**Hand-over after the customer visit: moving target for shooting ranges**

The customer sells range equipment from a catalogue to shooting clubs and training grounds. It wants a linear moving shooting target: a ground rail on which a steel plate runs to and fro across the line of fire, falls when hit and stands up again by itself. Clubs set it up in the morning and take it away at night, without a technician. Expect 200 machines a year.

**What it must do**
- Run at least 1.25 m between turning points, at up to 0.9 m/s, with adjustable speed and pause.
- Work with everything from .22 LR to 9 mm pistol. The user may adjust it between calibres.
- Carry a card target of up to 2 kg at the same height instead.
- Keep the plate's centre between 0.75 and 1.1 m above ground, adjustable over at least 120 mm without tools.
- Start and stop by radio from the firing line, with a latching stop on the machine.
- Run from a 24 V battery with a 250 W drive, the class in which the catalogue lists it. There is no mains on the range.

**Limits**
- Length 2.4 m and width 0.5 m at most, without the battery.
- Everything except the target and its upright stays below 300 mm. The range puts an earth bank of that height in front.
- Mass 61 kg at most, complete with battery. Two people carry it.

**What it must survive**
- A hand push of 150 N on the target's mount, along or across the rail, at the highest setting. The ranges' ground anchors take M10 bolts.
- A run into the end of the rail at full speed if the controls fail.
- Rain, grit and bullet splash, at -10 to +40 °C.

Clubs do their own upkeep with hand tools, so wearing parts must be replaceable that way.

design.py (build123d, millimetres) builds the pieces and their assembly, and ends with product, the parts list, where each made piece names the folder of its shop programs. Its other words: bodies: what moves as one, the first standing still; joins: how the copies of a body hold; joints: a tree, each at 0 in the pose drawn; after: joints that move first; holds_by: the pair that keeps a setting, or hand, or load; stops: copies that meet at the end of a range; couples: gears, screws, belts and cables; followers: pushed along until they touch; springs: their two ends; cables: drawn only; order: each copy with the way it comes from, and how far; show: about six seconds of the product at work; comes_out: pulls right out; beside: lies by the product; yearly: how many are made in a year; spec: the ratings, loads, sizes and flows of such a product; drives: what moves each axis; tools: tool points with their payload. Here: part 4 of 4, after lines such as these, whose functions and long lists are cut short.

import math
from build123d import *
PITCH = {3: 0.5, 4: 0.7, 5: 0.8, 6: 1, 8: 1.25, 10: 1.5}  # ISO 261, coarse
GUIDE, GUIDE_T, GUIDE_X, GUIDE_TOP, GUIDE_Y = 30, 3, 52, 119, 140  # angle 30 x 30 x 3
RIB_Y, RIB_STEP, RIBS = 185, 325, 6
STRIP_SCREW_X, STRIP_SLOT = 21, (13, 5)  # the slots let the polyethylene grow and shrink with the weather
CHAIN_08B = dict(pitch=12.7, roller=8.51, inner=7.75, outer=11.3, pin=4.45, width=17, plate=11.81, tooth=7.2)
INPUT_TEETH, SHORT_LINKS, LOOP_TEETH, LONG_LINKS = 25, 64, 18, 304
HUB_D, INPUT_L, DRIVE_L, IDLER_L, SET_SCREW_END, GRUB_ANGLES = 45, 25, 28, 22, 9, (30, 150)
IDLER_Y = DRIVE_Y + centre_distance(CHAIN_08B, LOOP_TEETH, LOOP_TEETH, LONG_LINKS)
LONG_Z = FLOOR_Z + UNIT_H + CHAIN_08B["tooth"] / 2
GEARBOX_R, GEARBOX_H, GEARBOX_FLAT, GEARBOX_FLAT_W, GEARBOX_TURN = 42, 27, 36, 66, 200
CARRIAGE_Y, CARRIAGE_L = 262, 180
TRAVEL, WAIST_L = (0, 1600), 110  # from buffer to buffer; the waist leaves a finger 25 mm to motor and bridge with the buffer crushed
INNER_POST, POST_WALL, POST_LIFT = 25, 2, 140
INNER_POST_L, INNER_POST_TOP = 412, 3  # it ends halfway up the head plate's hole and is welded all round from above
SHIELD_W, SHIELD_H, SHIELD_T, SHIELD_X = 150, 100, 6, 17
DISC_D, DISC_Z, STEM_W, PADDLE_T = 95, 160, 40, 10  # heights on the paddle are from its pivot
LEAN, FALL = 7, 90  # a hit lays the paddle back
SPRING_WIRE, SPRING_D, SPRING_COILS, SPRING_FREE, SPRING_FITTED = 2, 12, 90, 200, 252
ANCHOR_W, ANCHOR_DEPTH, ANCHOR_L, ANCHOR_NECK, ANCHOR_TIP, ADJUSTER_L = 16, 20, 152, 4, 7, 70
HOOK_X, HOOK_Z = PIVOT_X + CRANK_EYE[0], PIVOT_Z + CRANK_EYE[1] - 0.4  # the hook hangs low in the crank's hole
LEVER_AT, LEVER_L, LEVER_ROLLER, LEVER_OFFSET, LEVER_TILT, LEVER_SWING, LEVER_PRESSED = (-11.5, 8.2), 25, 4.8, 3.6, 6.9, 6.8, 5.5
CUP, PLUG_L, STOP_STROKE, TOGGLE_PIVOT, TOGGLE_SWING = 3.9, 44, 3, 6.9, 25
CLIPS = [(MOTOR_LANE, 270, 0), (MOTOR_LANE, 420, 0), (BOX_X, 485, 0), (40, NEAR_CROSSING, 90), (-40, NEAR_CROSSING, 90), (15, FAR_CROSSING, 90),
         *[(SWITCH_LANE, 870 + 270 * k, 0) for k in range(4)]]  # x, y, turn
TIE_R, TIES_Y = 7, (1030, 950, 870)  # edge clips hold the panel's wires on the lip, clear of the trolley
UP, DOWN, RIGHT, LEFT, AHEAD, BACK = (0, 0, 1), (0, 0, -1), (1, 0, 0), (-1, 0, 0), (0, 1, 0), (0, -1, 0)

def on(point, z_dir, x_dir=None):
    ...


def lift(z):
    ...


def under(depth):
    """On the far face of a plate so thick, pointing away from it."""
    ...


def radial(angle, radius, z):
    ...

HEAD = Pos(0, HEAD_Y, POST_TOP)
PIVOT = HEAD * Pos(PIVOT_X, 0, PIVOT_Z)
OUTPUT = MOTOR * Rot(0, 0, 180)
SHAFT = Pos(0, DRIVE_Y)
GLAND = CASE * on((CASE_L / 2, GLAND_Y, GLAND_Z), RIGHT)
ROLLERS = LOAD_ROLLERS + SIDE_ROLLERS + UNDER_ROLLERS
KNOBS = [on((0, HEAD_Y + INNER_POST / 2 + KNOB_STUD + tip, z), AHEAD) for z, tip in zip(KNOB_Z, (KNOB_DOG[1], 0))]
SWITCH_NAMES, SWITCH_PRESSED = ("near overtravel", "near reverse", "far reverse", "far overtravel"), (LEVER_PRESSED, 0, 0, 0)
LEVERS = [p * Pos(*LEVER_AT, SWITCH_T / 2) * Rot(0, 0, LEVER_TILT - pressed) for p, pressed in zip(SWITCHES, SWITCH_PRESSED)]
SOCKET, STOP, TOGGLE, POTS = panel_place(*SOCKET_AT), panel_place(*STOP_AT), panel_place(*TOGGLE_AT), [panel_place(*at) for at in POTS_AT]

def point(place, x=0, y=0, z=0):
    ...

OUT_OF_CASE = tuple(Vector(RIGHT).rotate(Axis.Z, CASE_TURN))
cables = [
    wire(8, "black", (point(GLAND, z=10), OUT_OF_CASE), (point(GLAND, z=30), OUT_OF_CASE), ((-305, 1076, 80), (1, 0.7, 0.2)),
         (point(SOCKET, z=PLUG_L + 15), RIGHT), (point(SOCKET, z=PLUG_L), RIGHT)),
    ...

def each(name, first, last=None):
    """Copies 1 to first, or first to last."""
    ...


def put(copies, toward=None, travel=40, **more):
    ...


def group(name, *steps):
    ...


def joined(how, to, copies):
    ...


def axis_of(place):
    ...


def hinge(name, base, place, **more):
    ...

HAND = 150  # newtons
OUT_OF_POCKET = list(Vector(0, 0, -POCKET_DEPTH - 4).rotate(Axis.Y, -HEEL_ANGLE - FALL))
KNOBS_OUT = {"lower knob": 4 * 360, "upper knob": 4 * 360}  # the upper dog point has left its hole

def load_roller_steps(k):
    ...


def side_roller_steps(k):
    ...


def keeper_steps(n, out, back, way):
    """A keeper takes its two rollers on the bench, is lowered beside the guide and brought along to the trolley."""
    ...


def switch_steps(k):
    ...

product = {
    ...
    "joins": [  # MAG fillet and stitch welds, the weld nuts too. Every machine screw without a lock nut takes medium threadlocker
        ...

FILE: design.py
        *joined("press", "Cross plate-1", each("Clinch nut M6", 7, 14)),
        *joined("press", "Panel-1", each("Clinch nut M4", 7, 8)),
        *joined("press", "Trolley side-1", each("Clinch nut M6", 16, 17)), *joined("press", "Trolley side-2", each("Clinch nut M6", 18, 19)),
        *joined("press", "Box hood-1", each("Standoff", 4)),
        *joined("press", "Idler sprocket-1", each("Idler outer ring", 2)),
        *[[f"Roller outer ring-{k}", f"Roller-{k}", "press"] for k in range(1, len(ROLLERS) + 1)],
        ["Clinch nut M6-15", "Motor plate-1", "press"], *joined("press", "Pad pin-1", each("Cheek", 2)), *joined("press", "Pivot tube-1", each("Pivot bush", 2)),
        *joined("snap", "Channel-1", each("Cable clip", len(CLIPS))), *joined("clamp", "Channel-1", each("Edge clip", len(TIES_Y))),
        *[[f"Bumper-{k}", f"Head stop-{k}", "glue"] for k in (1, 2)], *joined("glue", "Shield-1", each("Rest pad", 2)),
        *joined("glue", "Box hood-1", each("Wire seal", 2)), *joined("glue", "Hatch gasket-1", ["Box hatch-1", *each("Wire seal", 3, 4)]),
        ["Return spring-1", "Spring anchor-1", "linked"],
        ["Foam block-1", "Case lid-1", "glue"], ["Foam cradle-1", "Case base-1", "glue"],
        ["Fuse holder-1", "Battery-2", "glue"],
    ],

    "joints": [
        {"name": "travel", "type": "slide", "on": "frame", "moves": "carriage", "at": [0, CARRIAGE_Y, GUIDE_TOP], "axis": AHEAD, "range": TRAVEL},
        *[{"name": name, "type": "screw", "on": "carriage", "moves": name, "at": point(place), "axis": AHEAD, "pitch": PITCH[8], "range": [0, 7 * 360], "comes_out": True}
          for name, place in zip(("lower knob", "upper knob"), KNOBS)],
        {"name": "post height", "type": "slide", "on": "carriage", "moves": "head", "at": point(HEAD), "axis": UP, "range": [0, POST_LIFT],
         "after": KNOBS_OUT, "holds_by": ["Knob stud-2", "Inner post-1"]},
        hinge("paddle", "head", PIVOT * on((0, 0, 0), BACK), range=[0, FALL]),
        hinge("motor output", "frame", OUTPUT * lift(GEARBOX_H)),
        hinge("drive shaft", "frame", SHAFT * lift(LONG_Z)),
        hinge("idler", "frame", Pos(0, IDLER_Y, LONG_Z)),
        *[hinge(f"roller {k}", "carriage", place) for k, place in enumerate(ROLLERS, 1)],
        *[hinge(name, "frame", place * under(0), range=[-pressed, LEVER_SWING - pressed]) for name, place, pressed in zip(SWITCH_NAMES, LEVERS, SWITCH_PRESSED)],
        {"name": "stop button", "type": "slide", "on": "frame", "moves": "stop button", "at": point(STOP), "axis": RIGHT, "range": [0, STOP_STROKE],
         "holds_by": ["Stop switch-1", "Stop button-1"]},
        hinge("power toggle", "frame", TOGGLE * on((0, 0, TOGGLE_PIVOT), AHEAD), range=[0, TOGGLE_SWING], holds_by=["Toggle switch-1", "Toggle lever-1"]),
        *[hinge(name, "frame", place, range=[-150, 150], holds_by=[f"Potentiometer-{k}", f"Pot knob-{k}"]) for k, (name, place) in enumerate(zip(("speed knob", "pause knob"), POTS), 1)],
    ],
    "stops": [
        # The controller stops 0.9 m/s in 100 mm, 84 mm short of a buffer. If it misses that, the braking resistor leaves about 5 J for the buffer;
        # unbraked, the 21 J of carriage, payload, chain and rotor squeeze it by 24 mm of its 58, at 2.2 kN
        {"joint": "travel", "at": TRAVEL[0], "between": ["Trolley end-1", "Buffer-1"]},
        {"joint": "travel", "at": TRAVEL[1], "between": ["Trolley end-2", "Buffer-2"]},
        {"joint": "post height", "at": 0, "between": ["Head plate-1", "Outer post-1"]},
        {"joint": "post height", "at": POST_LIFT, "between": ["Inner post-1", "Lift stop screw-1"]},
        {"joint": "paddle", "at": 0, "between": ["Paddle-1", "Rest pad-1"]},
        {"joint": "paddle", "at": FALL, "between": ["Heel-1", "Bumper-1"]},
    ],
    "couples": [
        {"follows": "drive shaft", "drive": "travel", "between": ["Drive sprocket-1", "Tow link-1"], "belt": "Long chain-1", "ratio": 360 / (LOOP_TEETH * CHAIN_08B["pitch"])},
        {"follows": "idler", "drive": "drive shaft", "between": ["Idler sprocket-1", "Drive sprocket-1"], "belt": "Long chain-1"},
        {"follows": "motor output", "drive": "drive shaft", "between": ["Motor sprocket-1", "Input sprocket-1"], "belt": "Short chain-1"},
        # The side rollers are set just free in their slots, so only those on the loaded side turn
        *[{"follows": f"roller {k}", "drive": "travel", "between": [f"Roller-{k}", "Guide-1" if place.position.X < 0 else "Guide-2"], "friction": True}
          for k, place in enumerate(ROLLERS, 1)],
    ],
    "followers": [{"joint": name, "between": [f"Switch lever-{k}", "Switch cam-1"], "toward": -1} for k, name in enumerate(SWITCH_NAMES, 1)],
    "springs": [{"copy": "Return spring-1", "from": ["head", point(HEAD, HOOK_X, 0, HOOK_Z - SPRING_FITTED)], "to": ["paddle", point(HEAD, HOOK_X, 0, HOOK_Z)]}],
    # 7.5 N m x 25/19 on a pitch radius of 36.6 mm, less 7% for two chains; the peak is at the 20 A limit
    "drives": [{"joint": "travel", "by": ["Gear housing-1", "Motor shaft-1"], "rated": 250, "peak": 360, "speed": 900, "brake": False}],
    # The payload is a card target on the head, where the disc is; the paddle is for .22 LR up to 9 mm pistol, and its spring lifts only itself
    "tools": [{"on": "Head plate-1", "at": point(PIVOT, 0, 0, DISC_Z), "payload_kg": 2}],
    "cables": cables,
    "beside": ["Case base-1"],
    "order": [
        # the base weldment
        put("Channel-1"),
        put(each("Clinch nut M6", 2) + each("Clinch nut M4", 6), DOWN, 20), put(each("Clinch nut M6", 3, 4), LEFT, 30),
        group("control box", put("Box hood-1"), put(each("Standoff", 4), UP)), put("@control box", DOWN),
        put(each("Cross member", RIBS), DOWN, 20), put(each("Rib", 6), UP, 100), put(each("Guide", 2), UP, 60),
        put("Drive end plate-1", BACK), put("Idler end plate-1", AHEAD),
        group("far stop", put("Stop plate-1"), put("Weld nut-10", AHEAD)), put("@far stop", BACK),
        put(["Foot-1", "Foot-4"], LEFT), put(["Foot-2", "Foot-3"], RIGHT), put(each("Cover tab", 5), UP), put("Cover tab-6", path=[[25, 0, 0], [0, 0, 40]]),
        put("Handle-1", BACK, 80), put("Handle-2", AHEAD, 80), put(each("Cap screw M6", 2), AHEAD), put(each("Cap screw M6", 3, 4), BACK),
        # electrics
        put(each("Wire seal", 2), DOWN),
        *switch_steps(1), *switch_steps(2), put("Receiver-1", UP, 100), put(each("Washer M4", 6), UP, 100), put(each("Button screw M4", 6), UP, 100),
        put(each("Cable clip", len(CLIPS)), UP, 100), put(each("Edge clip", len(TIES_Y)), path=[[12, 0, 0], [0, 0, 40]]),
        group("panel", put("Panel-1"), put(each("Clinch nut M4", 7, 8), RIGHT), put("Power socket-1", RIGHT),
              put(["Toggle switch-1", "Toggle lever-1"], path=[[9, 0, 0], [18, -4, 0]]), put("Toggle nut-1", path=[[-7, 0, 0], [-18, 4, 0]]),
              put(each("Potentiometer", 2), RIGHT), put(["Socket nut-1", *each("Pot nut", 2)], LEFT), put(each("Pot knob", 2), LEFT)),  # each shaft comes in its potentiometer
        put("@panel", path=[[38, 0, 0], [0, 0, 80]]), put(each("Panel screw", 2), LEFT),
        put(["Stop switch-1", "Stop button-1"], LEFT), put("Stop nut-1", path=[[30, 0, 0], [0, 0, 60]]),
        put(each("Chain strip", 2), UP, 80), put(each("Strip washer", 2 * RIBS), UP, 80), put(each("Strip screw", 2 * RIBS), UP, 80),
        put(each("Strip nut", RIBS), path=[[0, 0, -9], [STRIP_SCREW_X, -16, 0], [0, 0, 80]]),
        put(each("Strip nut", RIBS + 1, 2 * RIBS), path=[[0, 0, -9], [-STRIP_SCREW_X, -16, 0], [0, 0, 80]]),
        # trolley; it takes the lug of the open chain on the bench
        group("trolley side 1", put("Trolley side-1"), put(each("Clinch nut M6", 16, 17), RIGHT)),
        group("trolley side 2", put("Trolley side-2"), put(each("Clinch nut M6", 18, 19), LEFT)),
        group("trolley", put("Cross plate-1"), put(each("Clinch nut M6", 7, 10), RIGHT), put(each("Clinch nut M6", 11, 14), LEFT),
              put("@trolley side 1", DOWN), put("@trolley side 2", DOWN), put("Tow bracket-1", DOWN),
              put("Trolley end-1", BACK, 60), put("Trolley end-2", AHEAD, 60), put("Trolley spine-1", UP, 60),
              *[step for k in range(1, 5) for step in load_roller_steps(k)], *[step for k in range(5, 9) for step in side_roller_steps(k)],
              put("Tow dog-1", UP, 70), put("Tow link-1", DOWN), put(each("Tow screw", 2), DOWN)),
        put("@trolley", UP, 200),
        *keeper_steps(1, LEFT, RIGHT, [[-22, 0, -1], [0, 250, 0], [0, 0, 100]]), *keeper_steps(2, RIGHT, LEFT, [[5, 0, -19], [0, 250, 0], [17, 0, 0], [0, 0, 100]]),
        group("cam", put("Switch cam-1"), put(each("Clinch nut M6", 5, 6), DOWN)),
        put("@cam", path=[[0, -150, 0], [0, 0, 60]]), put(each("Button screw M6", 5, 6), UP),
        # idler
        group("idler wheel", put("Idler sprocket-1"), put(["Idler inner ring-2", "Idler outer ring-2"], DOWN), put(["Idler inner ring-1", "Idler outer ring-1"], DOWN)),
        group("idler", put("Idler slide-1"), put(each("Weld nut", 2), UP), put("Weld nut-5", BACK, 20), put("Idler axle-1", UP), put("@idler wheel", UP), put("Circlip-1", UP)),
        put("@idler", path=[[0, -45, 0], [0, 0, 120]]), put(each("Washer M8", 9, 10), DOWN, 25), put(each("Clamp bolt", 2), DOWN, 25),
        put("Washer M8-13", AHEAD), put("Jack nut-1", path=[[0, 0, 55], [0, -40, 0], [0, 0, 150]]), put("Jack screw-1", AHEAD, 90), put(["Buffer-2", "Buffer stud-2"], BACK),
        # drive
        put(["Flange housing-1", "Flange ring-1"], UP, 100), put(each("Bolt M10", 2), UP, 100), put(each("Washer M10", 2), DOWN, 20), put(each("Lock nut M10", 2), DOWN, 20),
        group("shaft", put("Drive shaft-1"), put("Shaft key-1", RIGHT), put("Drive sprocket-1", DOWN, 70), put("Set screw-1", RIGHT), put("Set screw-2", AHEAD)),
        put("@shaft", UP, 100), *[put(f"Grub screw-{k}", axis_of(radial(angle, 0, 0)), 50) for k, angle in enumerate(GRUB_ANGLES, 1)],
        group("bridge", put("Bridge-1"), put(each("Weld nut", 3, 4), DOWN), put("Weld nut-9", BACK), put(["Buffer-1", "Buffer stud-1"], AHEAD),
              put(["Flange housing-2", "Flange ring-2"], UP), put(each("Bolt M10", 3, 4), UP), put(each("Washer M10", 3, 4), DOWN), put(each("Lock nut M10", 3, 4), DOWN)),
        put("@bridge", UP, 200), put(each("Button screw M6", 2), UP, 120), put(each("Button screw M6", 3, 4), RIGHT),
        *[put(f"Grub screw-{k}", axis_of(radial(angle, 0, 0))) for k, angle in enumerate(GRUB_ANGLES, 3)],
        put("Shaft key-2", RIGHT), put("Input sprocket-1", UP), put("Set screw-3", RIGHT), put("Set screw-4", AHEAD),
        put("Long chain-1", in_place="threaded"),
        group("motor", put(["Gear housing-1", "Motor can-1", "Motor cap-1", "Motor shaft-1"]), put("Motor key-1", LEFT), put("Motor sprocket-1", UP),
              put("Washer M8-14", UP), put("Motor nut-1", UP), group("motor plate", put("Motor plate-1"), put("Clinch nut M6-15", RIGHT)),
              put("@motor plate", UP, 80), put(each("Cap screw M6", 5, 7), UP)),
        put("@motor", LEFT, 120), put(each("Washer M8", 11, 12), UP), put(each("Clamp bolt", 3, 4), UP),
        put("Short chain-1", in_place="threaded"), put("Tension nut-1", LEFT), put("Tension screw-1", LEFT, 90),
        # the board goes in last, through the floor, as it does in service; the finished looms come in through the hood's windows
        put("Control board-1", DOWN), put(each("Pillar", 4), DOWN, 25),
        put(["Supply plug-1", "Panel plug-1", "Loom plug-2"], path=[[0, 12, 0], [0, 0, -30]]), put(["Motor plug-1", "Loom plug-1", "Radio plug-1"], path=[[0, -12, 0], [0, 0, -30]]),
        group("hatch", put("Box hatch-1"), put("Hatch gasket-1", UP), put(each("Wire seal", 3, 4), UP)), put("@hatch", DOWN), put(each("Hatch screw", 4), DOWN, 20),
        # cover, saddle and head
        group("cover", put("Cover-1"), put("Chain guard-1", LEFT)), put("@cover", UP, 100), put(each("Cover washer", 4), UP), put(each("Cover screw", 4), UP), put(each("Cover washer", 5, 6), LEFT), put(each("Cover screw", 5, 6), LEFT),
        group("saddle", put("Saddle-1"), put("Doubler-1", DOWN, 100), put("Outer post-1", UP), put(each("Gusset", 2), UP), put(each("Weld nut", 6, 8), AHEAD)),
        put("@saddle", UP, 100), put(each("Saddle screw", 4), LEFT), put(each("Saddle screw", 5, 8), RIGHT),
        put("Saddle shim-1", path=[[0, -13, 0], [0, 0, -60]]),  # up from below the skirt, as the chain guard stands before this end
        put("Saddle shim-3", BACK), put(["Saddle shim-2", "Saddle shim-4"], AHEAD),
        group("paddle", put("Pivot tube-1"), put(["Spring crank-1", *each("Heel", 2)], RIGHT), put("Paddle-1", UP), put("Pivot bush-1", BACK), put("Pivot bush-2", AHEAD)),
        group("cheek 1", put("Cheek-1"), put("Head stop-1", AHEAD)), group("cheek 2", put("Cheek-2"), put("Head stop-2", BACK)),
        group("head", put("Inner post-1"), put("Head plate-1", UP), put(each("Head web", 2), UP), put("Shield-1", RIGHT), put("@cheek 1", BACK), put("@cheek 2", AHEAD),
              put(each("Bumper", 2), path=[OUT_OF_POCKET, [0, 0, -50]]), put("Rest pad-1", UP), put("Rest pad-2", UP), put("Pad pin-1", AHEAD, 100),
              put(each("Thin nut M8", 2), UP), put("Guide stud-1", BACK), put("Guide stud-2", AHEAD),
              put("@paddle", LEFT, 60, turn={"at": point(PIVOT), "axis": BACK, "angle": 60}), put("Pivot pin-1", AHEAD, 100), put(each("E clip", 2), LEFT),
              group("spring", put("Spring anchor-1"), put("Return spring-1", LEFT)), put("@spring", DOWN, INNER_POST_L + 20),
              put("Post washer-1", DOWN), put("Adjusting screw-1", DOWN, ADJUSTER_L + 10)),
        put("@head", UP, INNER_POST_L + 20), put("Lift stop screw-1", AHEAD), put(["Knob grip-1", "Knob stud-1"], AHEAD), put(["Knob grip-2", "Knob stud-2"], AHEAD),
        # battery
        group("case lid", put(["Case lid-1", "Case handle-1"]), put("Foam block-1", DOWN, 90)),
        group("battery case", put("Case base-1"), put("Gland-1", OUT_OF_CASE), put("Gland nut-1", axis_of(GLAND * under(0))),
              put("Foam cradle-1", UP, 110), put("Battery-1", UP, 110), put("Battery-2", UP, 110), put("Fuse holder-1", UP),
              put("@case lid", UP, 60), put(each("Case screw", 4), UP, 100)),
        put("@battery case", UP), put("Power plug-1", LEFT),
    ],
    "show": [
        {"move": {"travel": 750}, "seconds": 1.1},
        {"move": {"travel": 930, "paddle": FALL}, "seconds": 0.25},
        {"move": {"travel": 1515, "paddle": 0}, "seconds": 0.9},
        {"move": {"travel": 85}, "seconds": 2.1},
        {"move": KNOBS_OUT, "seconds": 0.4},
        {"move": {"post height": POST_LIFT}, "seconds": 0.6},
        {"move": {"lower knob": 0, "upper knob": 0}, "seconds": 0.4},
        {"move": {"paddle": FALL}, "seconds": 0.25},
        {"move": {"paddle": 0}, "seconds": 0.5},
    ],
    "spec": {"grams": 61000, "volts": 24, "watts": 250,
             "loads": [{"on": "Shield-1", "newtons": HAND, "way": way, "at": point(HEAD, SHIELD_X, 0, SHIELD_H / 2)} for way in (LEFT, AHEAD)] + [{"joint": "paddle", "newtons": HAND}]},
}
